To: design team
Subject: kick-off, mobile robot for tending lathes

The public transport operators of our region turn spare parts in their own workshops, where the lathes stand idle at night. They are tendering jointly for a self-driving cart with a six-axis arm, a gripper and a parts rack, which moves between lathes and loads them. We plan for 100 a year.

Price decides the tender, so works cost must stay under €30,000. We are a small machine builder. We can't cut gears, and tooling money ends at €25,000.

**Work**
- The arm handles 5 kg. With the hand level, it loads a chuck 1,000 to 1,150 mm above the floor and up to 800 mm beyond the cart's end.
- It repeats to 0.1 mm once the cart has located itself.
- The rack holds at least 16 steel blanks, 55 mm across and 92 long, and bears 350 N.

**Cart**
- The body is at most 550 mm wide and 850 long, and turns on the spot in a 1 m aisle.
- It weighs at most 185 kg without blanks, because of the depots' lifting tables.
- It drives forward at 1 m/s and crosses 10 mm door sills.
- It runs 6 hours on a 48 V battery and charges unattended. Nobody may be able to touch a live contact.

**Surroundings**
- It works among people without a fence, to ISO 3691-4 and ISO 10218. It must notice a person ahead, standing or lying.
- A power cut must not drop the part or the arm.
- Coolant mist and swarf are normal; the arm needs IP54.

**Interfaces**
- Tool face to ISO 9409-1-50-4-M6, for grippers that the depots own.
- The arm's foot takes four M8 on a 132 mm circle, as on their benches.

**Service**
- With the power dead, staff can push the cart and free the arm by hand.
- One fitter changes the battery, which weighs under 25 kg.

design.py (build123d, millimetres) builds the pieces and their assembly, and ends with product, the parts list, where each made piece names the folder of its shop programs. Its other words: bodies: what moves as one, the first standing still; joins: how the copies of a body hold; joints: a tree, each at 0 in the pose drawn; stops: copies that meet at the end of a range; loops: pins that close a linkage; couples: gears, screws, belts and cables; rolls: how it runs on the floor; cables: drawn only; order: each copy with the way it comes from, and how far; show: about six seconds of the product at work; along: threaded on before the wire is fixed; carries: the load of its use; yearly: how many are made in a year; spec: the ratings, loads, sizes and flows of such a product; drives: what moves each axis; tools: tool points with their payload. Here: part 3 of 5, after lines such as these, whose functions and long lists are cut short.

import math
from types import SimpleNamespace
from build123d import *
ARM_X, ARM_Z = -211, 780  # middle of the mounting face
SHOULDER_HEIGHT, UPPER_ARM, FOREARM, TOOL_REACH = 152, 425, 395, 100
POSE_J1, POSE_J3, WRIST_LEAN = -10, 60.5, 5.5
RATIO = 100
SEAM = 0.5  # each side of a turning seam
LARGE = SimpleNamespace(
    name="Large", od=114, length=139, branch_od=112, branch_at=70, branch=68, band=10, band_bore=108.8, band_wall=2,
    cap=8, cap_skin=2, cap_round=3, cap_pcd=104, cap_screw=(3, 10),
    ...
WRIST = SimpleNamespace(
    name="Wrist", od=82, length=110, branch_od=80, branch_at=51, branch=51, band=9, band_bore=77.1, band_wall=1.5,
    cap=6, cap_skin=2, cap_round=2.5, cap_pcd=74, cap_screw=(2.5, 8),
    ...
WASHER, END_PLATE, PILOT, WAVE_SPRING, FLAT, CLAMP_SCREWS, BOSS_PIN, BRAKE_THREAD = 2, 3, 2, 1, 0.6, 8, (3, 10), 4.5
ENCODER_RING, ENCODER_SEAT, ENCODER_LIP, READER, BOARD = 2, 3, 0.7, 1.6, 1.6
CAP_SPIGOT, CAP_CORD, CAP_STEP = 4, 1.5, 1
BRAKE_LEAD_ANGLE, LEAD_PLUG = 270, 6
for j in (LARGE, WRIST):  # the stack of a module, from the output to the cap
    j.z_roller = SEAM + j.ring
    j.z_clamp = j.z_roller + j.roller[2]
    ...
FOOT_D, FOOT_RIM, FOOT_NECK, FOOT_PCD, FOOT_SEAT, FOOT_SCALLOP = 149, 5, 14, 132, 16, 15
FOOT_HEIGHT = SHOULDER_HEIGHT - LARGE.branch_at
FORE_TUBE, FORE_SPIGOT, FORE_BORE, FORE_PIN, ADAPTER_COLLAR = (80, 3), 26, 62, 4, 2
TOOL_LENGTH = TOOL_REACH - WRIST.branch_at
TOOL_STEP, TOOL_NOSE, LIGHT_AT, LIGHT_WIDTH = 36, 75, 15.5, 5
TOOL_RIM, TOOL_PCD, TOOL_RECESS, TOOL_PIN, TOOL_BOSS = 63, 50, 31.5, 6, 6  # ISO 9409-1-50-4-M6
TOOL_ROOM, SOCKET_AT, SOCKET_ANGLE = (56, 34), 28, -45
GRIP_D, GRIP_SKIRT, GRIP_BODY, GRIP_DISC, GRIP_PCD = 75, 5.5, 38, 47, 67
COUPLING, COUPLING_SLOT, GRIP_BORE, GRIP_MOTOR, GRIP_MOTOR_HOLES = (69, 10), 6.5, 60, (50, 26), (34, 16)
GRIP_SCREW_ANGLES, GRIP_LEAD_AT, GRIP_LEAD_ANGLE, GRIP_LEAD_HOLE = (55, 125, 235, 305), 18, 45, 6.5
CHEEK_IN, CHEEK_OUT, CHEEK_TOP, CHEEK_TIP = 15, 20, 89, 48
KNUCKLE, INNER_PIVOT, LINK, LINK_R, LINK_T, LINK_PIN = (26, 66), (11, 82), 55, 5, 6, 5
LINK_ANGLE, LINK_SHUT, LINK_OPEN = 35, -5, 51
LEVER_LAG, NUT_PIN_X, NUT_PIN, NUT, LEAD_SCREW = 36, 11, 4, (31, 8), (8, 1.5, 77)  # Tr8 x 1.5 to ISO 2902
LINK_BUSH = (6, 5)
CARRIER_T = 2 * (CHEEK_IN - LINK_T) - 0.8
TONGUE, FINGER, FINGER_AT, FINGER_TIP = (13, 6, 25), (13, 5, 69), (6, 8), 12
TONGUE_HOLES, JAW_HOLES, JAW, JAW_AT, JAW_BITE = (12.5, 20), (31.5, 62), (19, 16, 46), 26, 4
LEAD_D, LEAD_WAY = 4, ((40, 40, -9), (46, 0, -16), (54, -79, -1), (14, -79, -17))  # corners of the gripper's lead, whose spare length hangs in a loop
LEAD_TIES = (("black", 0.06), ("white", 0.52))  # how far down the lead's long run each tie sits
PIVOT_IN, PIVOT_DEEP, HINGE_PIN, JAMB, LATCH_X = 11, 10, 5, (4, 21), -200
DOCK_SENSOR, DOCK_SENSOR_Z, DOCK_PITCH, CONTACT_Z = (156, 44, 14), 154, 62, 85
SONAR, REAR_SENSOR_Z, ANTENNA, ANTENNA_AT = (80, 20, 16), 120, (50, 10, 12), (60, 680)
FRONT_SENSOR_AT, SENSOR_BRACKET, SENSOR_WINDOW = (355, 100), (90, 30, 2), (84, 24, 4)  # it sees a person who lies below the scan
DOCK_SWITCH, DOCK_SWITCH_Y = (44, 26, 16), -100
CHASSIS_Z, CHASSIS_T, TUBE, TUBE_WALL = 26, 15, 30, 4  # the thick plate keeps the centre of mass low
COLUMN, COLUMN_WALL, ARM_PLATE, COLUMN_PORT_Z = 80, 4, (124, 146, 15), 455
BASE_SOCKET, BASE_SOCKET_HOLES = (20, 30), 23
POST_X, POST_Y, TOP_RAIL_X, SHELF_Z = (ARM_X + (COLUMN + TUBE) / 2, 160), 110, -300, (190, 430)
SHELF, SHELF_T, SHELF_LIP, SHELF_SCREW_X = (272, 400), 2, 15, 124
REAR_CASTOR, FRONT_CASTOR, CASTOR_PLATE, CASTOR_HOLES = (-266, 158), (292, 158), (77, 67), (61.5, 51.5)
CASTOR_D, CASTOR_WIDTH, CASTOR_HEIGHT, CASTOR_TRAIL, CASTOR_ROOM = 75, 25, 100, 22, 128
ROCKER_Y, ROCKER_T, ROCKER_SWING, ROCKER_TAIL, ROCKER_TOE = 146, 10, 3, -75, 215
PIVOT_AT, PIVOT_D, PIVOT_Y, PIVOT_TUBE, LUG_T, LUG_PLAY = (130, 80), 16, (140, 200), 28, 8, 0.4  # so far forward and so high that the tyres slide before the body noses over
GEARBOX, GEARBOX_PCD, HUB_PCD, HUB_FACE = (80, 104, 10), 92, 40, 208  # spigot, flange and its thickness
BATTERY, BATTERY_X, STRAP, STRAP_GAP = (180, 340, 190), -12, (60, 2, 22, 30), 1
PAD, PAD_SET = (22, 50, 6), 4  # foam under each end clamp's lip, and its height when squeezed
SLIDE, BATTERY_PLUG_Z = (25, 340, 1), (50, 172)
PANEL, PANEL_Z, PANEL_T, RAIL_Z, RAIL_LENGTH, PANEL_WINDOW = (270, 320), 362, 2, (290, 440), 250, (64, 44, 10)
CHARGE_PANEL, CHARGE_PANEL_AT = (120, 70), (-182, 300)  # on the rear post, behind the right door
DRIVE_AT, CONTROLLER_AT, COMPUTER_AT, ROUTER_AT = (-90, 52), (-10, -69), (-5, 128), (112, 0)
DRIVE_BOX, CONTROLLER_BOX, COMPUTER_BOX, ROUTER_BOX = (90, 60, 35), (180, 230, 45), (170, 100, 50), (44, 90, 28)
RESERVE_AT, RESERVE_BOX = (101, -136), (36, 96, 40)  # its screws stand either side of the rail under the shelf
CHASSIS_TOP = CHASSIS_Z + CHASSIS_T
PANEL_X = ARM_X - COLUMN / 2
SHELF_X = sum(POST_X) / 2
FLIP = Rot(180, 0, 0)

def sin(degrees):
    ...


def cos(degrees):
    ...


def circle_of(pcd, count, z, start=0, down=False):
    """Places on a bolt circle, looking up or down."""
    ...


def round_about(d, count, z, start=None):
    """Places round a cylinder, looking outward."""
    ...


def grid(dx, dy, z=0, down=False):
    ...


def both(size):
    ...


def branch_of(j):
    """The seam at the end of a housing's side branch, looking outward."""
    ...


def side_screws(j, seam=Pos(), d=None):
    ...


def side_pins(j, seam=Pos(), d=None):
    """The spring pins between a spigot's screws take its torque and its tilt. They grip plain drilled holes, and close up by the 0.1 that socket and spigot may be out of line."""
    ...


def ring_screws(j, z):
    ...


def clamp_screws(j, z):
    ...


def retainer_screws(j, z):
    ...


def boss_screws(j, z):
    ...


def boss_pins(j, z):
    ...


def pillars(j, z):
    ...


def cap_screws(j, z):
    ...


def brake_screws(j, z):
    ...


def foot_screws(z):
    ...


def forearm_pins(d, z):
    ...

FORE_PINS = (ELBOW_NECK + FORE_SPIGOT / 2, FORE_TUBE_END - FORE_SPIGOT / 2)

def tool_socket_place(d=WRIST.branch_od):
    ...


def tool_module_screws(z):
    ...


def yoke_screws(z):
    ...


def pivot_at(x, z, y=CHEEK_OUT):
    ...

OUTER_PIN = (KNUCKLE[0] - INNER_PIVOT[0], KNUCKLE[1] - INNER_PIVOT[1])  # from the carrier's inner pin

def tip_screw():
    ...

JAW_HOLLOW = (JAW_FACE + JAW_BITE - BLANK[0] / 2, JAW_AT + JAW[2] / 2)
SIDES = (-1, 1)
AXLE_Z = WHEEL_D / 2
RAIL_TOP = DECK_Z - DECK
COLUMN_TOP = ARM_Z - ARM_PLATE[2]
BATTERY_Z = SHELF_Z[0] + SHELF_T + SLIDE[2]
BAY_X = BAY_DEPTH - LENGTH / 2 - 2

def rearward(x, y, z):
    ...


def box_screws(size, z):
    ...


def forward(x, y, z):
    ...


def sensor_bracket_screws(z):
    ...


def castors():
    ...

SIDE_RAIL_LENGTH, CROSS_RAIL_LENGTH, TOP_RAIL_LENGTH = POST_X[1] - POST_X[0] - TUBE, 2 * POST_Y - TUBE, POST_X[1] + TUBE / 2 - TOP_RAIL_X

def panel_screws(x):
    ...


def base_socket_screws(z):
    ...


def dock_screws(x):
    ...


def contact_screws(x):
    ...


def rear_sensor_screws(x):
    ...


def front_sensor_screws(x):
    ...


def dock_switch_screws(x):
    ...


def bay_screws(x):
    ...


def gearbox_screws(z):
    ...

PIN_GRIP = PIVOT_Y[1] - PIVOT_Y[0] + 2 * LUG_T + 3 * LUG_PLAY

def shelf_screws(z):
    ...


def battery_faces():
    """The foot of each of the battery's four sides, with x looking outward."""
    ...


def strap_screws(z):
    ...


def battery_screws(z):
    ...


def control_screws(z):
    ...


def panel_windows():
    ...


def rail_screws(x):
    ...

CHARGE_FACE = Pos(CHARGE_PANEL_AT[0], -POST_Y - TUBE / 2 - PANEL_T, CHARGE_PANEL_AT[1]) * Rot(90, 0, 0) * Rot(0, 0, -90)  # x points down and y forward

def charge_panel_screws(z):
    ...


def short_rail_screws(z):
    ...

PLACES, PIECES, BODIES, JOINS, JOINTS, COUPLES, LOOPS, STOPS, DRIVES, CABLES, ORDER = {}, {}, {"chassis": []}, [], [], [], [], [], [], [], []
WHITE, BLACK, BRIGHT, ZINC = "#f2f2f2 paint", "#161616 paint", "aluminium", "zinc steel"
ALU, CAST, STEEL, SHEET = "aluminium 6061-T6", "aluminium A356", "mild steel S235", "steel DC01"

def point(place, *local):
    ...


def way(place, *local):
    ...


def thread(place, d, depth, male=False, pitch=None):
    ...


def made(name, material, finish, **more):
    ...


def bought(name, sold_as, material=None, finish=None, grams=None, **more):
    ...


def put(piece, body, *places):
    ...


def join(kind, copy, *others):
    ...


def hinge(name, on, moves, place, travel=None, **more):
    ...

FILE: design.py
class Bench:
    """Steps of assembly: a group that is built aside or, without a name, the robot itself."""

    def __init__(self, name=None):
        self.name, self.steps = name, [] if name else ORDER

    def step(self, names, side=None, travel=0, **more):
        self.steps.append({"put": names, **({"from": side, "travel": travel} if side and self.steps else {}), **more})

    def fit(self, piece, body, place, side=None, travel=60, **more):
        """side is the way it comes from, in the piece's own axes."""
        name, = put(piece, body, place)
        self.step([name], side and way(place, *side), travel, **more)
        return name

    def fit_all(self, piece, body, places, travel, side=(0, 0, 1)):
        names, sides = put(piece, body, *places), [way(p, *side) for p in places]
        for one in dict.fromkeys(map(tuple, sides)):
            self.step([n for n, s in zip(names, sides) if tuple(s) == one], list(one), travel)
        return names

    def screw(self, standard, d, length, body, places, travel=None, black=False):
        """Cap screws are class 12.9; all screws are set with medium thread locker."""
        kind = {"ISO4762": "Cap screw", "ISO10642": "Countersunk screw", "ISO7380": "Button screw"}[standard]
        piece = bought(f"{kind} M{d}x{length}" + " black" * black, f"{standard} M{d}x{length}", finish="blackened steel" if black or standard == "ISO4762" else ZINC)
        return self.fit_all(piece, body, places, travel or length + 6)

    def dowel(self, d, length, body, places, travel=None):
        return self.fit_all(bought(f"Dowel {d}x{length}", f"ISO2338 {d}x{length}"), body, [p * Pos(0, 0, -length) for p in places], travel or length + 6)

    def clinch(self, d, sheet, places):
        """Nuts pressed into a sheet's far face; places lie on that face and look toward the screws' heads."""
        for nut in self.fit_all(bought(f"Clinch nut M{d}", f"CLINCH M{d}"), "chassis", [p * FLIP for p in places], 10):
            join("press", nut, sheet)

    def take(self, group, side=None, travel=0, **more):
        ORDER.append({"group": group.name, "steps": group.steps})
        self.step(["@" + group.name], side, travel, **more)


PLUS_X, MINUS_X, PLUS_Y, MINUS_Y, ABOVE, BELOW = (1, 0, 0), (-1, 0, 0), (0, 1, 0), (0, -1, 0), (0, 0, 1), (0, 0, -1)


def module_pieces(j, flange, ratings):
    """Names the pieces that all joints of one size share."""
    n, part = j.name, SimpleNamespace()
    gear, roller, motor, brake, pin, grams = ratings
    part.housing, part.cap = made(f"{n} housing", CAST, WHITE), made(f"{n} cap", ALU, WHITE)
    part.sleeve, part.ring, part.plate = (made(f"{n} {what}", ALU, BRIGHT) for what in ("motor sleeve", "bearing ring", "end plate"))
    part.clamp, part.tube = made(f"{n} bearing clamp", "steel C45", "blackened steel"), made(f"{n} cable tube", "steel C45", "ground steel")
    part.flange, part.retainer = made(f"{n} output flange", *flange), made(f"{n} bearing retainer", "stainless steel 304", "stainless steel")
    part.washer, part.shaft = made(f"{n} cup washer", "stainless steel 304", "stainless steel"), made(f"{n} rotor shaft", "alloy steel 42CrMo4", "bright steel")
    part.board, part.band = made(f"{n} drive board", "FR4", "green"), made(f"{n} seam band", "silicone", "#e8e8e8 plastic")
    part.spline, part.cup, part.generator = (bought(f"{n} {what}", gear, "alloy steel", "grey steel", g) for what, g in zip(("circular spline", "flexspline", "wave generator"), grams))
    part.outer, part.inner = (bought(f"{n} roller bearing {what} ring", roller, "bearing steel", "ground steel", g) for what, g in zip(("outer", "inner"), grams[3:]))
    part.stator, part.rotor = bought(f"{n} stator", motor, "electrical steel M270-35A", "copper", grams[5]), bought(f"{n} rotor", motor, "steel ring with neodymium magnets", "nickel", grams[6])
    part.brake, part.disc = bought(f"{n} brake body", brake, STEEL, ZINC, grams[7]), bought(f"{n} brake disc", brake, "steel hub with linings", "black", grams[8])
    part.release = bought(f"{n} brake release", brake, STEEL, "#c0281e paint", grams[9])
    part.ball_outer, part.ball_inner = (bought(f"{n} ball bearing {what} ring", f"BEARING {j.bearing_no}") for what in ("outer", "inner"))  # sealed on both sides (2RS)
    part.seal = bought(f"{n} lip seal", "rotary lip seal {} x {} x {}, type VC".format(*j.seal), "rubber NBR", "black rubber", 4)
    part.tube_seal = bought(f"{n} tube seal", "rotary lip seal {} x {} x {}, type VC".format(*j.tube_seal), "rubber FKM", "black rubber", 1)
    part.pin = bought("Spring pin {}x{}".format(*j.side_pin), "slotted spring pin ISO 8752 {} x {}, heavy duty, {}".format(*j.side_pin, pin), "spring steel", "oiled spring steel", grams[10])
    part.boss_pin = bought("Spring pin {}x{}".format(*BOSS_PIN), "slotted spring pin ISO 8752 {} x {}, heavy duty, 6.3 kN in double shear".format(*BOSS_PIN), "spring steel", "oiled spring steel", 0.3)
    part.spring = bought(f"{n} wave spring", f"wave spring washer for bearing {j.bearing_no}, free height 2.2, {j.preload} N at {WAVE_SPRING}", "spring steel", "blackened steel", 1)
    part.motor_ring = bought(f"{n} motor encoder ring", f"incremental magnetic encoder ring, bore {j.bearing[0]}", "stainless steel 430", "black", 8)
    part.output_ring = bought(f"{n} output encoder ring", f"absolute magnetic encoder ring, bore {j.tube[0]}, 18 bit", "stainless steel 430", "black", 7)
    part.reader = bought(f"{n} encoder reader", f"dual magnetic encoder reader 3.3 V, incremental and absolute, with guide bush, bolt circle {j.pillar_pcd}", "FR4", "blue", 8)
    part.pillar = bought(f"{n} pillar", f"male-female hexagon standoff M{j.pillar[0]} x {j.z_reader - j.z_brake:g} + {END_PLATE + 5}, brass", "brass C360", "brass", 3,
                         threads=[thread(Pos(), j.pillar[0], END_PLATE + 5, True), thread(Pos(0, 0, j.z_reader - j.z_brake), j.pillar[0], 7)])
    part.cord = bought(f"{n} cap O-ring", f"ORING {j.rim - 3}x{CAP_CORD}")
    part.lining = bought(f"{n} lead sleeve", f"insulating sleeve, bore {j.motor_lead + 0.2:g}, {END_PLATE + PILOT} long", "silicone", "black rubber", 0.1)
    j.part = part


module_pieces(LARGE, ("steel C45", "blackened steel"), (
                      "strain wave reducer, high-torque cup component set 25, 100 to 1, 140 N m mean, 204 N m peak, hollow wave generator", "crossed roller bearing 60 x 90 x 13, split outer ring, 24.3 kN",
                      "frameless torque motor 76 x 25, bore 44, 2.05 N m at 13 A and 2400 rpm, 48 V", "flat spring-applied brake 2.2 N m, 48 V to lift and 24 V to hold, bore 25, 64 x 13, with spring-returned hand release",
                      "17.54 kN", (210, 84, 134, 173, 127, 410, 155, 210, 26, 12, 1.82)))

module_pieces(WRIST, (ALU, "grey anodised aluminium"), (
                      "strain wave reducer, cup component set 17, 100 to 1, 24 N m, hollow wave generator", "crossed roller bearing 40 x 65 x 10, split outer ring, 10.6 kN",
                      "frameless torque motor 50 x 13, bore 26, 0.38 N m at 4.2 A and 3800 rpm, 48 V", "flat spring-applied brake 0.35 N m, 48 V, bore 15, 41 x 10, with spring-returned hand release",
                      "11.24 kN", (75, 30, 49, 93, 67, 107, 44, 60, 9, 8, 0.93)))
LARGE.rated, LARGE.peak = 140, 180  # the reducer's mean torque; the motor gives 2.05 x 100 x 0.7 = 143 N m, and 180 at 16.5 A. The brake holds 220
WRIST.rated, WRIST.peak = 24, 28  # the reducer's rating; the motor gives 0.38 x 100 x 0.7 = 27 N m, and 28 at 4.5 A. The brake holds 35


def build_module(name, j, case, output, housed, driven, travel, turns_case=False):
    """One joint, built on the bench. case and output are the frames of its housing and its output flange, housed and driven their bodies."""
    p, spun = j.part, f"{name} rotor"
    at, out = (lambda z: case * Pos(0, 0, z)), (lambda z: output * Pos(0, 0, z))
    up, down = way(case, *ABOVE), way(case, *BELOW)

    shaft_set = Bench(f"{name} rotor shaft")
    shaft = shaft_set.fit(p.shaft, spun, case)
    magnets = shaft_set.fit(p.rotor, spun, at(j.z_stator - 1), ABOVE)
    join("glue", magnets, shaft)
    front, rear = (put(p.ball_inner, spun, at(z)) + put(p.ball_outer, housed, at(z)) for z in (j.z_front, j.z_rear))
    shaft_set.step(rear, up, 40)
    join("press", shaft, front[0], rear[0])

    output_set = Bench(f"{name} output")
    flange = output_set.fit(p.flange, driven, output)
    tube = output_set.fit(p.tube, driven, output, ABOVE, 30)
    join("press", tube, flange)
    ring_set = Bench(f"{name} seal ring")
    seal_ring = ring_set.fit(p.ring, housed, case)
    join("press", ring_set.fit(p.seal, housed, at(SEAM + 1), ABOVE, 12), seal_ring)
    output_set.take(ring_set, up, 130)
    rollers = put(p.inner, driven, out(j.z_roller)) + put(p.outer, housed, at(j.z_roller))
    output_set.step(rollers, up, 130)
    join("press", rollers[0], flange)
    output_set.fit(p.clamp, driven, output, ABOVE, 120)
    output_set.screw("ISO10642", *j.clamp_screw, driven, [output * s for s in clamp_screws(j, j.z_clamp + j.clamp[1])])
    cup = output_set.fit(p.cup, driven, out(j.z_cup), ABOVE, 110)
    for pin in output_set.fit_all(p.boss_pin, driven, [output * s * Rot(0, 0, 90) for s in boss_pins(j, j.z_cup + j.boss[1] - 0.5)], 50):  # slots in line with the load
        join("press", pin, flange, cup)
    output_set.fit(p.washer, driven, out(j.z_cup + j.boss[1]), ABOVE, 110)
    output_set.screw("ISO4762", *j.boss_screw, driven, [output * s for s in boss_screws(j, j.z_cup + j.boss[1] + WASHER)], 50)

    core = Bench(f"{name} core")
    sleeve = core.fit(p.sleeve, housed, case)
    windings = core.fit(p.stator, housed, at(j.z_stator), ABOVE, 40)
    join("glue", windings, sleeve)
    core.step(front, up, 60)
    core.fit(p.retainer, housed, at(j.z_retainer), ABOVE, 50)
    core.screw("ISO10642", *j.retainer_screw, housed, [case * s for s in retainer_screws(j, j.z_retainer + j.retainer[1])], 50)
    core.take(shaft_set, up, 70)  # the front bearing's inner ring is backed up through the lip
    core.fit(p.spring, housed, at(j.z_rear + j.bearing[2]), ABOVE, 25)
    plate = core.fit(p.plate, housed, case, ABOVE, 30)
    join("glue", core.fit(p.lining, housed, case * Pos(j.lead_x, j.lead_y, j.z_plate - PILOT), ABOVE, 25), plate)
    core.fit_all(p.pillar, housed, [case * s for s in pillars(j, j.z_brake)], 30)
    brake = put(p.brake, housed, at(j.z_brake)) + put(p.disc, spun, at(j.z_brake)) + put(p.release, housed, at(j.z_brake) * Rot(0, 0, BRAKE_LEAD_ANGLE))
    core.step(brake, up, 30)
    core.screw("ISO4762", *j.brake_screw, housed, [case * s for s in brake_screws(j, j.z_brake + j.brake_screw[1] - BRAKE_THREAD)], 25)
    join("press", core.fit(p.motor_ring, spun, at(j.z_encoder), ABOVE, 15), shaft)  # the shaft stands on an anvil, so its bearings take no force
    generator = core.fit(p.generator, spun, at(j.z_spline), BELOW, 60)
    join("press", generator, shaft)
    join("press", core.fit(p.tube_seal, spun, at(j.z_spline - 0.5) * FLIP, ABOVE, 60), generator)  # keeps the reducer's grease from the brake and the board
    core.fit(p.spline, housed, at(j.z_spline), BELOW, 55)
    core.screw("ISO4762", *j.spline_screw, housed, [case * s for s in circle_of(j.spline_pcd, j.spline_screws, j.z_spline, down=True)], 60)
    core.take(output_set, down, 130)

    module = Bench(name)
    shell = module.fit(p.housing, housed, case)
    module.take(core, down, 130)
    module.screw("ISO4762", *j.ring_screw, housed, [case * s for s in ring_screws(j, SEAM + j.ring_screw[0])], 45)
    module.fit(p.reader, housed, at(j.z_reader), ABOVE, 20)
    join("press", module.fit(p.output_ring, driven, out(j.z_reader), ABOVE, 20), tube)
    module.fit(p.board, housed, at(j.z_board), ABOVE, 15)
    module.screw("ISO4762", j.pillar[0], 12, housed, [case * s for s in pillars(j, j.z_board + BOARD)], 20)

    hinge(name, *((driven, housed) if turns_case else (housed, driven)), case, travel)
    hinge(spun, housed, spun, case)
    COUPLES.append({"follows": spun, "drive": name, "ratio": RATIO if turns_case else -RATIO, "between": [generator, cup], "unit": True})
    DRIVES.append({"joint": name, "by": [windings, magnets], "rated": j.rated, "peak": j.peak, "speed": 180, "brake": True})  # J1 to J3 fall to 150 deg/s at full torque
    return SimpleNamespace(j=j, bench=module, case=case, output=output, housed=housed, driven=driven, shell=shell, flange=flange)


def close_branch(bench, j, seam, body, owner, spigot, mark=180):
    """The screws, then the pins with their slots in line with the tilt's load, and the band at a socket; seam looks out of the socket."""
    bench.screw("ISO10642", *j.side_screw, body, side_screws(j, seam))
    for pin in bench.fit_all(j.part.pin, body, [p * Pos(0, 0, -0.3) for p in side_pins(j, seam)], j.side_pin[1] + 6):
        join("press", pin, spigot, owner)
    band = seam * Pos(0, 0, -SEAM - j.band - 0.5) * Rot(0, 0, mark)
    join("press", bench.fit(j.part.band, body, band, in_place="opened"), owner)  # stretched on and rolled over the screws


def close_cap(bench, m):
    j, lid = m.j, Bench(f"{m.bench.name} cap")
    lid.fit(j.part.cap, m.housed, m.case)
    lid.fit(j.part.cord, m.housed, m.case * Pos(0, 0, j.z_cap - CAP_SPIGOT + 2), BELOW, 8)
    bench.take(lid, way(m.case, *ABOVE), 15)
    bench.screw("ISO4762", *j.cap_screw, m.housed, [m.case * s for s in cap_screws(j, j.length - CAP_STEP - j.cap_screw[0])])


# ---------------------------------------------------------------- The arm's frames, from the foot to the tool
MOUNT = Pos(ARM_X, 0, ARM_Z)
OUT_1 = MOUNT * Pos(0, 0, FOOT_HEIGHT)
CASE_1 = OUT_1 * Rot(0, 0, POSE_J1 - 90)
OUT_2 = CASE_1 * branch_of(LARGE)
CASE_2 = OUT_2 * Rot(0, 0, 180)
CASE_3 = CASE_2 * Pos(UPPER_ARM, 0, 0) * Rot(0, 0, 180)
OUT_3 = CASE_3 * Rot(0, 0, 180 + POSE_J3)
ELBOW = OUT_3 * Pos(0, 0, -LARGE.branch)
CASE_4 = ELBOW * Pos(FOREARM, 0, WRIST.branch_at) * Rot(0, 180, 0)
OUT_4 = CASE_4 * Rot(0, 0, POSE_J3 - WRIST_LEAN)
CASE_5 = OUT_4 * branch_of(WRIST).inverse()
OUT_5 = CASE_5 * Rot(0, 0, 90)
CASE_6 = OUT_5 * branch_of(WRIST).inverse()
OUT_6 = CASE_6 * Rot(0, 0, 90)
TOOL = OUT_6 * FLIP
HAND = TOOL * Pos(0, 0, TOOL_LENGTH)
BEND_4 = 180 - POSE_J3 + WRIST_LEAN  # how far wrist 1 is turned from the middle of its range


def build_arm(arm):
    """The ranges and speeds are the arm's own; within them the controller keeps it off the cart and off itself, and the cart on its wheels."""
    modules = (
        build_module("J1", LARGE, CASE_1, OUT_1, "shoulder", "chassis", (-175 - POSE_J1, 175 - POSE_J1), True),
        build_module("J2", LARGE, CASE_2, OUT_2, "upper arm", "shoulder", (-175, 175), True),
        build_module("J3", LARGE, CASE_3, OUT_3, "upper arm", "forearm", (-160 - POSE_J3, 160 - POSE_J3)),
        build_module("J4", WRIST, CASE_4, OUT_4, "forearm", "wrist 1", (BEND_4 - 175, BEND_4 + 175)),
        build_module("J5", WRIST, CASE_5, OUT_5, "wrist 1", "wrist 2", (-85, 265)),
        build_module("J6", WRIST, CASE_6, OUT_6, "wrist 2", "tool", (-175, 175)))
    m1, m2, m3, m4, m5, m6 = modules
    connector = "flanged circular connector, 5 poles, 60 V 30 A, keyed"
    arm.fit(bought("Base socket", f"{connector}: socket", "zinc", "nickel", 35, threads=[thread(Pos(0, 0, 14), BASE_SOCKET[0], 9, True, 1)]), "chassis", MOUNT, ABOVE, 30)
    arm.screw("ISO4762", 3, 8, "chassis", [MOUNT * p for p in base_socket_screws(2)])
    arm.fit(bought("Base plug", f"{connector}: plug on the arm's lead", "zinc", "nickel", 40, threads=[thread(Pos(0, 0, 14), BASE_SOCKET[0], 9, pitch=1)]), "chassis", MOUNT, ABOVE, 15)
    foot = arm.fit(made("Foot", ALU, WHITE), "chassis", MOUNT, ABOVE, 50)
    arm.screw("ISO4762", 8, 30, "chassis", [MOUNT * p for p in foot_screws(FOOT_SEAT)], 45)
    arm.take(m1.bench, ABOVE, 30)
    close_branch(arm, LARGE, OUT_1, "chassis", foot, m1.flange, POSE_J1 - 90)
    arm.take(m2.bench, way(OUT_2, *ABOVE), 30)
    close_branch(arm, LARGE, OUT_2, "shoulder", m1.shell, m2.flange)

    lower, upper = CASE_2 * branch_of(LARGE), CASE_3 * branch_of(LARGE)
    tube = arm.fit(made("Upper arm tube", ALU, WHITE), "upper arm", lower * Pos(0, 0, UPPER_ARM / 2 - LARGE.branch), ABOVE, 30)
    for seam, side in ((lower, ABOVE), (upper, BELOW)):
        join("press", arm.fit(made("Grey ring", "silicone", "#8e9094 plastic"), "upper arm", seam * Pos(0, 0, -SEAM), side, 320 if seam is lower else 50), tube)  # stretched on
    arm.take(m3.bench, way(upper, *BELOW), 30)
    for seam, m in ((lower, m2), (upper, m3)):
        close_branch(arm, LARGE, seam, "upper arm", m.shell, tube)

    forearm, along, wrist_seam = Bench("forearm"), ELBOW * Plane.YZ.location, CASE_4 * branch_of(WRIST)
    elbow = forearm.fit(made("Elbow", CAST, WHITE), "forearm", ELBOW)
    fore_tube = forearm.fit(made("Forearm tube", ALU, WHITE), "forearm", along, ABOVE, 40)
    adapter = forearm.fit(made("Wrist adapter", ALU, WHITE), "forearm", wrist_seam * Rot(0, 0, 90), BELOW, 40)
    join("glue", fore_tube, elbow, adapter)
    for z, end in zip(FORE_PINS, (elbow, adapter)):
        for pin in forearm.dowel(FORE_PIN, 8, "forearm", [along * p for p in forearm_pins(FORE_TUBE[0], z)]):
            join("press", pin, end)
    arm.take(forearm, way(OUT_3, *BELOW), 30)
    close_branch(arm, LARGE, OUT_3, "forearm", elbow, m3.flange)
    arm.take(m4.bench, way(wrist_seam, *BELOW), 25)
    close_branch(arm, WRIST, wrist_seam, "forearm", m4.shell, adapter)
    for m, before in ((m5, m4), (m6, m5)):
        arm.take(m.bench, way(before.output, *BELOW), 25)
        close_branch(arm, WRIST, before.output, m.housed, m.shell, before.flange)

    nose = Bench("tool flange")
    flange = nose.fit(made("Tool flange", ALU, BRIGHT), "tool", TOOL)
    nose.fit(bought("Tool module", "tool I/O module, 48 V to 24 V 1.5 A, CAN with 120 ohm terminator, 2 inputs, 2 outputs, RS-485, ring lamp driver", "FR4", "black plastic", 12), "tool",
             TOOL * Pos(0, 0, TOOL_ROOM[1]) * Rot(0, 0, SOCKET_ANGLE), BELOW, 45)
    nose.screw("ISO4762", 3, 6, "tool", [TOOL * s for s in tool_module_screws(TOOL_ROOM[1] - 2)], 45)
    join("glue", nose.fit(bought("Tool socket", "M8 panel socket, 8 poles, 30 V 1.5 A", "brass C360", "nickel", 8, threads=[thread(Pos(0, 0, 9), 8, 7, True, 1)]), "tool", TOOL * tool_socket_place(), ABOVE, 20), flange)
    ring_lamp = bought("Light ring", "flexible LED strip 24 V 1 W, 5 x 2, green, cut to 240", "silicone", "#cdeedd plastic", 3)
    join("glue", nose.fit(ring_lamp, "tool", TOOL * Pos(0, 0, LIGHT_AT), in_place="wound"), flange)  # a strip wrapped once round, drawn as a closed ring
    arm.take(nose, way(TOOL, *ABOVE), 25)
    close_branch(arm, WRIST, OUT_6, "tool", flange, m6.flange)
    for m in modules:
        close_cap(arm, m)
    return modules


def build_gripper():
    hand, lever = Bench("gripper"), KNUCKLE[0] - NUT_PIN_X
    nut_z, shut_z, open_z = (KNUCKLE[1] + lever * math.tan(math.radians(a - LEVER_LAG)) for a in (LINK_ANGLE, LINK_SHUT, LINK_OPEN))
    layers = both(CARRIER_T + LINK_T + 0.4)
    motor_name = "flat brushless gear servo 50 x 26 with driver, 24 V 30 W, 0.7 N m, 600 rpm unloaded, Tr8 x 1.5 lead screw"
    yoke = hand.fit(made("Gripper yoke", ALU, BRIGHT), "tool", HAND)
    bush = bought("Link bush", "plain sleeve bush {} x {} x {}, fibre-reinforced self-lubricating plastic, 80 MPa".format(LINK_PIN, *LINK_BUSH), "PA6-GF30", "grey plastic", 0.1)
    seats = [HAND * Rot(0, 0, turn) * pivot_at(side * x, z, CHEEK_IN) for turn in (0, 180) for x, z in (KNUCKLE, INNER_PIVOT) for side in SIDES]
    for name in hand.fit_all(bush, "tool", seats, 10):
        join("press", name, yoke)
    motor = put(bought("Gripper motor", motor_name, "aluminium 6061-T6", "black", 210, threads=[thread(p, 3, 8) for p in grid(*GRIP_MOTOR_HOLES)]), "tool", HAND * Pos(0, 0, GRIP_BODY))
    motor += put(bought("Gripper lead screw", motor_name, "stainless steel 304", "bright steel", 22, threads=[thread(Pos(0, 0, LEAD_SCREW[2] - GRIP_BODY), 8, LEAD_SCREW[2] - GRIP_BODY - 6, True, LEAD_SCREW[1])]),
                 "lead screw", HAND * Pos(0, 0, GRIP_BODY))
    hand.step(motor, way(HAND, *BELOW), 50)
    hand.screw("ISO4762", 3, 12, "tool", [HAND * p for p in grid(*GRIP_MOTOR_HOLES, GRIP_DISC - 3.5)], 60)

    levers, outer = Bench("gripper levers"), {}
    nut = levers.fit(made("Gripper nut", "phosphor bronze", "bronze"), "gripper nut", HAND * Pos(0, 0, nut_z))
    hard_pin = bought("Dowel 4x28", "hardened dowel pin, ISO 8734 4 m6 x 28", "bearing steel 100Cr6", "ground steel")
    for pin in levers.fit_all(hard_pin, "gripper nut", [HAND * pivot_at(x, nut_z, -14) for x in both(2 * NUT_PIN_X)], 34):
        join("press", pin, nut)
    planes = {name: HAND * Rot(0, 0, turn) * Rot(90, 0, 0) for name, turn in (("near", 0), ("far", 180))}  # x outward, y to the fingertips
    for name, plane in planes.items():
        outer[name] = [levers.fit(made("Outer link", "steel C45", "nickel"), f"{name} outer link", plane * Pos(*KNUCKLE, z) * Rot(0, 0, -LINK_ANGLE), (0, 0, math.copysign(1, z)), 12) for z in layers]
    hand.take(levers, way(HAND, *ABOVE), 45)

    for name, plane in planes.items():
        swing, top = Pos(LINK * sin(LINK_ANGLE), LINK * cos(LINK_ANGLE)), 1 if name == "far" else -1
        knuckle, root = plane * Pos(*KNUCKLE), plane * Pos(*INNER_PIVOT)
        inner = hand.fit_all(made("Inner link", ALU, "polished aluminium"), f"{name} inner link", [root * Pos(0, 0, z) * Rot(0, 0, -LINK_ANGLE) for z in layers], 30, PLUS_Y)
        finger, tip = Bench(f"{name} finger"), root * swing
        carrier = finger.fit(made("Finger carrier", ALU, "polished aluminium"), f"{name} finger", tip)
        seats = [tip * Pos(*at) * end * Pos(0, 0, CARRIER_T / 2 - LINK_BUSH[1]) for at in ((0, 0), OUTER_PIN) for end in (Pos(), FLIP)]
        for seated in finger.fit_all(bush, f"{name} finger", seats, 10):
            join("press", seated, carrier)
        blade = tip * Pos(FINGER_AT[0], 0, top * TONGUE[1] / 2) * Rot(0, 90 - 90 * top, 0)
        finger.fit(made("Finger", "aluminium 7075-T6", "black anodised aluminium"), f"{name} finger", blade, ABOVE, 25)
        grip = tip * Pos(FINGER_AT[0], 0, top * (TONGUE[1] - JAW[1]) / 2)
        jaw = finger.fit(made("Jaw", ALU, "polished aluminium"), f"{name} finger", grip, (0, 0, -top), 25)
        pad = bought("Jaw pad", "self-adhesive grip pad 30 x 16 x 2, oil-proof NBR, 60 Shore A", "rubber NBR", "#77797c rubber", 1.2)
        join("glue", finger.fit(pad, f"{name} finger", grip * Pos(*JAW_HOLLOW), MINUS_X, 12), jaw)
        finger.screw("ISO7380", 3, 10, f"{name} finger", [blade * tip_screw()])
        finger.screw("ISO4762", 3, 8, f"{name} finger", [blade * Pos(0, y, FINGER[1] - 3) for y in (*TONGUE_HOLES, *JAW_HOLES)])
        hand.take(finger, way(tip, *PLUS_Y), 40)
        for body, links, pivot in ((f"{name} outer link", outer[name], knuckle), (f"{name} inner link", inner, root)):
            for length, at in ((2 * CHEEK_OUT, pivot), (2 * CHEEK_IN, pivot * swing)):
                join("press", hand.dowel(LINK_PIN, length, body, [at * Pos(0, 0, length / 2)])[0], *links)
            hinge(body, "tool", body, pivot)
        hinge(f"{name} finger", f"{name} outer link", f"{name} finger", knuckle * swing)
        LOOPS.append({"between": [f"{name} inner link", f"{name} finger"], "at": point(tip), "axis": way(tip, *ABOVE)})
        LOOPS.append({"between": [f"{name} outer link", "gripper nut"], "type": "slot", "at": point(plane, NUT_PIN_X, nut_z, 0), "axis": way(plane, *ABOVE),
                      "along": way(plane * Rot(0, 0, LEVER_LAG - LINK_ANGLE), *PLUS_X)})

    shell = hand.fit(made("Gripper body", ALU, BRIGHT), "tool", HAND, BELOW, 50)
    grommet = bought("Gripper grommet", "push-in cable grommet for a 4 mm lead", "rubber NBR", "black rubber", 0.3)
    join("press", hand.fit(grommet, "tool", HAND * round_about(GRIP_D, 1, GRIP_LEAD_AT, GRIP_LEAD_ANGLE)[0], ABOVE, 12), shell)
    hand.screw("ISO4762", 3, 16, "tool", [HAND * p for p in yoke_screws(GRIP_DISC)], 55)
    per_degree = LEAD_SCREW[1] / 360
    hinge("grip", "tool", "lead screw", HAND, (round((nut_z - open_z) / per_degree), round((nut_z - shut_z) / per_degree)))
    JOINTS.append({"name": "gripper nut", "type": "slide", "on": "tool", "moves": "gripper nut", "at": point(HAND, 0, 0, nut_z), "axis": way(HAND, *ABOVE)})
    COUPLES.append({"follows": "gripper nut", "drive": "grip", "ratio": -per_degree, "between": [nut, motor[1]]})
    DRIVES.append({"joint": "grip", "by": motor, "rated": 0.7, "peak": 0.9, "speed": 3600})  # 1000 N on the nut, 160 N at each jaw; the screw locks itself
    return hand


def mount_gripper(robot):
    pin, = robot.dowel(TOOL_PIN, 12, "tool", [HAND * p for p in circle_of(TOOL_PCD, 1, 6, 90)])
    join("press", pin, "Tool flange-1")
    robot.fit(made("Gripper coupling", ALU, BRIGHT), "tool", HAND, ABOVE, 20)
    robot.screw("ISO4762", 6, 12, "tool", [HAND * p for p in circle_of(TOOL_PCD, 4, COUPLING[1] - 6.5, 45)], 25)
    robot.take(build_gripper(), way(HAND, *ABOVE), 30)
    robot.screw("ISO10642", 3, 8, "tool", [HAND * p for p in round_about(GRIP_D, 8, COUPLING[1] / 2)])
    plug, seat = "M8 angled plug with coupling nut, 8 poles, on the gripper's lead", TOOL * tool_socket_place() * Rot(0, 0, 180)
    robot.step(put(bought("Tool plug", plug, "PA6", "black plastic", 9, threads=[thread(Pos(0, 0, 9), 8, 7, pitch=1)]), "tool", seat)
               + put(bought("Tool plug screw", plug, "brass C360", "nickel", 2), "tool", seat), way(seat, *ABOVE), 15)
    top, bottom = (Vector(corner) for corner in LEAD_WAY[1:3])
    for colour, along in LEAD_TIES:
        place = Plane(top + (bottom - top) * along, x_dir=(bottom - top).cross(Vector(PLUS_X)), z_dir=bottom - top).location
        robot.fit(bought(f"Cable tie {colour}", f"cable tie 3.6 x 100, {colour}", "PA6", f"{colour} plastic", 0.2), "tool", HAND * place, in_place="tied")


# ---------------------------------------------------------------- The cart
def build_frame(robot):
    """MIG fillet welds in a jig; the frame is powder coated as one."""
    chassis = robot.fit(made("Chassis", STEEL, BLACK), "chassis", Pos())

    def weld(piece, place, to, side=ABOVE, travel=40):
        name = put(made(piece, STEEL, BLACK), "chassis", place)[0]
        robot.step([name], list(side), travel)
        join("weld", name, *to)
        return name

    weld("Bay liner", Pos(), [chassis])
    for side in SIDES:
        for y in (PIVOT_Y[0] - LUG_T / 2 - LUG_PLAY, PIVOT_Y[1] + LUG_T / 2 + LUG_PLAY):
            weld("Pivot lug", Pos(PIVOT_AT[0], side * y, PIVOT_AT[1]) * Rot(90, 0, 0), [chassis])
        weld("Castor stand", Pos(REAR_CASTOR[0], side * REAR_CASTOR[1], CHASSIS_TOP), [chassis])
    column = weld("Column", Pos(ARM_X, 0, 0), [chassis])
    weld("Arm plate", Pos(ARM_X, 0, COLUMN_TOP), [column])
    posts = {(x, side): weld("Post", Pos(x, side * POST_Y, CHASSIS_TOP) * Rot(0, 0, -90 * side), [chassis]) for x in POST_X for side in SIDES}
    along_x, along_y = Rot(0, 90, 0), Rot(-90, 0, 0) * Rot(0, 0, 90)
    for side in SIDES:
        for z in SHELF_Z:
            weld("Side rail", Pos(POST_X[0] + TUBE / 2, side * POST_Y, z - TUBE / 2) * along_x, [posts[x, side] for x in POST_X], (0, side, 0))
    weld("Cross rail", Pos(POST_X[0], -CROSS_RAIL_LENGTH / 2, SHELF_Z[0] - TUBE / 2) * along_y, [column, *[posts[POST_X[0], side] for side in SIDES]], PLUS_X)
    rails = [weld("Top rail", Pos(TOP_RAIL_X, side * POST_Y, RAIL_TOP - TUBE / 2) * along_x, [posts[x, side] for x in POST_X]) for side in SIDES]
    for x, more in ((PANEL_X - TUBE / 2, [column]), (POST_X[0], [column]), (POST_X[1], [])):
        weld("Cross rail", Pos(x, -CROSS_RAIL_LENGTH / 2, RAIL_TOP - TUBE / 2) * along_y, rails + more, ABOVE, 50)


def build_running_gear(robot):
    """Each side stands on its rear castor and on the pivot of its rocker, which shares that load between the drive wheel and the front castor."""
    rockers = {}
    for side, name in zip(SIDES, ("right", "left")):
        body, unit = f"{name} rocker", Bench(f"{name} bogie")
        pivot, head = (Pos(PIVOT_AT[0], side * y, PIVOT_AT[1]) * Rot(-90 * side, 0, 0) for y in (sum(PIVOT_Y) / 2, PIVOT_Y[1] + LUG_T + LUG_PLAY))
        rocker = unit.fit(made("Rocker", STEEL, BLACK), body, Pos(0, side * (ROCKER_Y + ROCKER_T / 2), AXLE_Z) * Rot(90, 0, 0))
        sleeve = unit.fit(made("Pivot tube", STEEL, BLACK), body, pivot, BELOW, 30)
        pad = unit.fit(made("Castor pad", STEEL, BLACK), body, Pos(FRONT_CASTOR[0], side * FRONT_CASTOR[1], CASTOR_HEIGHT), BELOW, 20)
        join("weld", rocker, sleeve, pad)  # MIG fillets
        for bush in unit.fit_all(bought("Pivot bush", "flanged plain bush 16 x 18 x 17, flange 24, plastic", "acetal (POM)", "grey plastic", 2), body,
                                 [pivot * end * Pos(0, 0, (PIVOT_Y[1] - PIVOT_Y[0]) / 2 - 1) for end in (Pos(), FLIP)], 25):
            join("press", bush, sleeve)
        robot.take(unit, path=[[0, 0, 60], [0, side * 200, 0]])
        robot.fit(made("Pivot pin", "steel C45", "blackened steel"), "chassis", head, ABOVE, 100)
        robot.fit(bought("E-clip", "DIN6799 12"), "chassis", head * Pos(0, 0, -PIN_GRIP - 1.33) * Rot(0, 0, 90 * side), MINUS_X, 25)
        hinge(body, "chassis", body, Pos(PIVOT_AT[0], side * sum(PIVOT_Y) / 2, PIVOT_AT[1]) * Rot(-90, 0, 0), both(2 * ROCKER_SWING), holds_by="load")  # the floor sets it
        STOPS.extend({"joint": body, "at": at, "between": [rocker, "Chassis-1"]} for at in both(2 * ROCKER_SWING))
        rockers[side] = body

    castor = "low AGV castor that swivels, antistatic polyurethane wheel 75 x 25, flush axle, 90 kg"
    for k, (x, y) in enumerate(castors(), 1):
        top, axle = Pos(x, y, CASTOR_HEIGHT), Pos(x - CASTOR_TRAIL, y, CASTOR_D / 2) * Rot(-90, 0, 0)
        body = rockers[math.copysign(1, y)] if x > 0 else "chassis"
        unit = put(bought("Castor plate", castor, ZINC, ZINC, 153), body, top) + put(bought("Castor fork", castor, ZINC, ZINC, 194), f"castor fork {k}", top)
        unit += put(bought("Castor wheel", castor, "polyurethane", "grey", 87), f"castor wheel {k}", axle)
        robot.step(unit, list(BELOW), 80)
        robot.screw("ISO7380", 8, 12, body, [top * p for p in grid(*CASTOR_HOLES, -2.5, True)], 80)
        hinge(f"castor swivel {k}", body, f"castor fork {k}", top)
        hinge(f"castor wheel {k}", f"castor fork {k}", f"castor wheel {k}", axle)


def mount_drives(robot):
    """Drives and wheels go in and out through the windows behind the blue covers, with the cart on stands."""
    drive = "wheel drive: servo motor 48 V 400 W with 24 V 8 W brake and encoder, planetary gearbox 20 to 1"
    for side, name in zip(SIDES, ("right", "left")):
        rocker_body, wheel_body = f"{name} rocker", f"{name} wheel"
        flange, face = (Pos(0, side * y, AXLE_Z) * Rot(-90 * side, 0, 0) * Rot(0, 0, -90 * side) for y in (ROCKER_Y + ROCKER_T, HUB_FACE))
        motor = put(bought("Wheel motor", drive, "alloy steel", "black", 3500), rocker_body, flange)
        motor += put(bought("Wheel gearbox output", drive, "alloy steel", "bright steel", 400, threads=[thread(p, 6, 12) for p in circle_of(HUB_PCD, 6, 0)]), wheel_body, face)
        robot.step(motor, [0, side, 0], 240)
        robot.screw("ISO4762", 6, 20, rocker_body, [flange * p for p in gearbox_screws(GEARBOX[2])], 100)
        wheel = Bench(wheel_body)
        hub = wheel.fit(made("Wheel hub", ALU, "#b8902a paint"), wheel_body, face)
        join("overmould", wheel.fit(made("Tyre", "TPU", "#b8902a plastic"), wheel_body, face, in_place="poured"), hub)
        robot.take(wheel, path=[[0, side * 7, 0], [0, 0, -14], [0, side * 70, 0]])
        robot.screw("ISO4762", 6, 20, wheel_body, [face * p for p in circle_of(HUB_PCD, 6, 10)], 50)
        hinge(wheel_body, rocker_body, wheel_body, Pos(0, side * HUB_FACE, AXLE_Z) * Rot(-90, 0, 0))
        DRIVES.append({"joint": wheel_body, "by": motor, "rated": 24, "peak": 60, "speed": 900, "brake": True})  # 1.27 N m x 20 x 0.95


RAIL_UNITS = (  # piece, as sold, grams, rail, y
    ("Main breaker", "DC circuit breaker and main switch, 2 poles, 32 A, for 35 mm rail", 260, 1, 88), ("Fuse holder", "fuse holder with DC fuse 10 x 38, 25 A gG, for 35 mm rail", 90, 1, 56),
    ("Contactor", "DC safety contactor 60 V 63 A, coil 24 V, for 35 mm rail", 280, 1, 22), ("Contactor", "DC safety contactor 60 V 63 A, coil 24 V, for 35 mm rail", 280, 1, -20),
    ("Terminal block", "distribution terminal block, 2 x 6 ways, 80 A, for 35 mm rail", 190, 1, -76), ("Converter", "DC/DC converter 48 V to 24 V, 120 W, with input fuse and current limit, for 35 mm rail", 260, 0, 76),
    ("IO module", "I/O module 24 V, 8 inputs, 8 outputs, CAN, for 35 mm rail", 180, 0, 0), ("Precharge unit", "precharge relay module 48 V, 47 ohm, fused 2 A, for 35 mm rail", 90, 0, -47),
    ("Safety relay", "programmable safety relay 24 V, 20 inputs, 4 safe and 12 control outputs, timed stop, field switching and muting, for 35 mm rail", 240, 0, -80))
CHARGE_UNITS = (  # piece, as sold, grams, x
    ("Brake release switch", "rotary switch 0-1, 1 NO and 1 NC, 24 V 6 A, for 35 mm rail", 110, -140), ("Fuse holder", RAIL_UNITS[1][1], 90, -168),
    ("Charge contactor", "DC contactor, 2 poles, 60 V 32 A, coil 24 V, for 35 mm rail", 240, -196), ("Socket fuse holder", "fuse holder with DC fuse 10 x 38, 10 A gG, for 35 mm rail", 80, -224))

def build_electrics(robot):
    def box(bench, piece, sold_as, grams, place, size, length=8, finish="#3c4046 paint"):
        bench.fit(bought(piece, sold_as, "aluminium 6063-T6", finish, grams), "chassis", place, ABOVE, 20)
        bench.screw("ISO7380", 4, length, "chassis", [place * p for p in box_screws(size, 2)])

    robot.fit(bought("Column grommet", "rubber cable grommet, bore 13, for a 20 hole in 4 plate", "rubber EPDM", "black rubber", 2), "chassis",
              Pos(ARM_X, 0) * round_about(COLUMN, 1, COLUMN_PORT_Z, 0)[0], ABOVE, 12)
    for side in SIDES:
        box(robot, "Wheel driver", "servo drive 48 V, 12 A, 30 A peak, CANopen, with brake output and release input, safe torque off, safe speed limit and safe slow and standstill outputs", 320,
            Pos(DRIVE_AT[0], side * DRIVE_AT[1], CHASSIS_TOP), DRIVE_BOX, 10)
    sonar, nose, (nose_x, nose_z) = "safety ultrasonic sensor 24 V 1 W, three switched protective fields to 2 m and muting, two OSSD outputs", Bench("front sensor"), FRONT_SENSOR_AT
    nose.clinch(4, nose.fit(made("Sensor bracket", "galvanised steel DX51D", ZINC), "chassis", Pos()), front_sensor_screws(nose_x - SENSOR_BRACKET[2]))
    nose.fit(bought("Front sensor", sonar, "PBT-GF30", "black plastic", 45), "chassis", forward(nose_x, 0, nose_z), ABOVE, 20)
    nose.screw("ISO7380", 4, 20, "chassis", front_sensor_screws(nose_x + SONAR[2]), black=True)
    robot.take(nose, ABOVE, 20)
    robot.screw("ISO7380", 4, 10, "chassis", sensor_bracket_screws(CHASSIS_TOP + SENSOR_BRACKET[2]))
    robot.clinch(4, "Bay liner-1", bay_screws(BAY_X + 2))
    robot.fit(bought("Rear sensor", sonar, "PBT-GF30", "black plastic", 45), "chassis", rearward(BAY_X, 0, REAR_SENSOR_Z), ABOVE, 45)
    robot.screw("ISO7380", 4, 20, "chassis", rear_sensor_screws(BAY_X - SONAR[2]), 45, black=True)
    robot.fit(bought("Dock switch", "coded RFID safety switch 24 V 1 W, 15 mm range, two OSSD outputs", "PBT-GF30", "black plastic", 35), "chassis", rearward(BAY_X, DOCK_SWITCH_Y, CONTACT_Z), ABOVE, 45)
    robot.screw("ISO7380", 4, 20, "chassis", dock_switch_screws(BAY_X - DOCK_SWITCH[2]), 45, black=True)
    robot.fit(bought("Docking sensor", "infrared docking sensor bar 24 V 1 W", "ABS", "#d8d8d8 plastic", 90), "chassis", rearward(BAY_X, 0, DOCK_SENSOR_Z), ABOVE, 45)
    robot.screw("ISO7380", 4, 20, "chassis", dock_screws(BAY_X - DOCK_SENSOR[2]), 45)
    robot.fit(bought("Charging contacts", "charging contact block, 2 poles, 60 V 30 A", "PA6-GF30 V0", "black plastic", 180), "chassis", rearward(BAY_X, 0, CONTACT_Z), ABOVE, 45)
    robot.screw("ISO7380", 4, 12, "chassis", contact_screws(BAY_X - 8), 45)

    lower, upper = (Pos(SHELF_X, 0, z) for z in SHELF_Z)
    slid_in = [[0, 0, SHELF_LIP + 3], [0, -420, 0]]
    bed = Bench("battery shelf")
    tray_floor = bed.fit(made("Battery shelf", "galvanised steel DX51D", ZINC), "chassis", lower)
    bed.clinch(4, tray_floor, battery_screws(SHELF_Z[0]))
    slide = bought("Slide strip", "self-adhesive polyamide slide tape {} x {} x {}".format(*SLIDE), "PA6", "white plastic", 10)
    for strip in bed.fit_all(slide, "chassis", [Pos(BATTERY_X + x, 0, BATTERY_Z - SLIDE[2]) for x in both(BATTERY[0] - 50)], 10):
        join("glue", strip, tray_floor)
    robot.take(bed, path=slid_in)
    robot.screw("ISO7380", 4, 8, "chassis", [lower * p for p in shelf_screws(SHELF_T)])
    battery = "lithium iron phosphate pack 51.2 V 40 Ah, 60 A, with fuse, protection, thermistors, state of charge on CAN, a switched charge port and a handle"
    for k, side in enumerate(battery_faces(), 1):  # three clamps are its guides and stop; only the one at the door comes off
        clamp, foot = Bench(f"battery clamp {k}"), Pos(0, 0, SHELF_Z[0] + SHELF_T) * side
        if k == 4:
            robot.fit(bought("Battery", battery, SHEET, "#2b2f36 paint", 19000), "chassis", Pos(BATTERY_X, 0, BATTERY_Z), MINUS_Y, 400)
        strap = clamp.fit(made("Battery clamp", "galvanised steel DX51D", ZINC), "chassis", foot)
        if k % 2 == 0:
            pad = bought("Battery pad", "self-adhesive EPDM foam pad {} x {} x {}".format(*PAD), "foam", "black rubber", 1)
            join("glue", clamp.fit(pad, "chassis", foot * Pos(-4 - PAD[0] / 2, 0, SLIDE[2] + BATTERY[2] + PAD_SET), BELOW, 10), strap)
        robot.take(clamp, ABOVE, 400)
        robot.screw("ISO7380", 4, 8, "chassis", [foot * p for p in strap_screws(STRAP[1])])
    controls, z = Bench("controls"), SHELF_Z[1] + SHELF_T
    controls.clinch(4, controls.fit(made("Controller shelf", "galvanised steel DX51D", ZINC), "chassis", upper), control_screws(SHELF_Z[1]))
    box(controls, "Arm controller", "six-axis arm controller, 48 V DC, 24 V logic, output 20 A and 30 A for 5 s behind an electronic fuse, brake chopper, fieldbus, safety inputs, safe speed, torque and joint position limits", 2100,
        Pos(*CONTROLLER_AT, z), CONTROLLER_BOX, finish="#c9ccd0 paint")
    box(controls, "Navigation computer", "fanless navigation computer 24 V 25 W, Ethernet, CAN", 1100, Pos(*COMPUTER_AT, z), COMPUTER_BOX)
    box(controls, "Wireless router", "industrial wireless router 24 V 5 W", 180, Pos(*ROUTER_AT, z), ROUTER_BOX)
    box(controls, "Reserve battery", "lithium primary battery pack 24 V, 1.2 Ah at 0.7 A, with fuse, in a flanged case", 250, Pos(*RESERVE_AT, z), RESERVE_BOX)
    robot.take(controls, path=slid_in)
    robot.screw("ISO7380", 4, 8, "chassis", [upper * p for p in shelf_screws(SHELF_T)], 145)

    panel, face = Bench("electrical panel"), PANEL_X - PANEL_T
    panel.clinch(4, panel.fit(made("Electrical panel", "galvanised steel DX51D", ZINC), "chassis", Pos(PANEL_X, 0, 0)), rail_screws(PANEL_X))
    panel.fit_all(bought("Window grommet", "oblong rubber grommet for a 64 x 44 hole in 2 sheet", "rubber EPDM", "black rubber", 3), "chassis",
                  [Pos(PANEL_X, *at) for at in panel_windows()], 10, MINUS_X)
    rails = panel.fit_all(bought("Mounting rail", "mounting rail TH 35-7.5, 250 long", "galvanised steel DX51D", ZINC, 85), "chassis", [rearward(face, 0, z) for z in RAIL_Z], 20)
    panel.screw("ISO7380", 4, 8, "chassis", rail_screws(face - 1))
    for piece, sold_as, grams, rail, y in RAIL_UNITS:
        join("snap", panel.fit(bought(piece, sold_as, "PA6 V0", "#c8cacc plastic", grams), "chassis", rearward(face, y, RAIL_Z[rail]), ABOVE, 20), rails[rail])
    robot.take(panel, MINUS_X, 130)
    robot.screw("ISO7380", 4, 8, "chassis", panel_screws(face))

    charging = Bench("charge panel")
    charging.clinch(4, charging.fit(made("Charge panel", "galvanised steel DX51D", ZINC), "chassis", CHARGE_FACE), [CHARGE_FACE * p for p in short_rail_screws(-PANEL_T)])
    rail = charging.fit(bought("Short mounting rail", f"mounting rail TH 35-7.5, {CHARGE_PANEL[0]} long", "galvanised steel DX51D", ZINC, 41), "chassis", CHARGE_FACE, ABOVE, 20)
    charging.screw("ISO7380", 4, 8, "chassis", [CHARGE_FACE * p for p in short_rail_screws(1)])
    robot.take(charging, MINUS_Y, 130)
    robot.screw("ISO7380", 4, 8, "chassis", [CHARGE_FACE * p for p in charge_panel_screws(0)])
    for piece, sold_as, grams, x in CHARGE_UNITS:
        join("snap", robot.fit(bought(piece, sold_as, "PA6 V0", "#c8cacc plastic", grams), "chassis", CHARGE_FACE * Pos(0, x - CHARGE_PANEL_AT[0]), ABOVE, 20), rail)


def opening_angle(gap):
    """Where a door's face meets the edge of its opening."""
    return round(2 * math.degrees(math.atan((PIVOT_IN + gap) / PIVOT_DEEP)), 1)
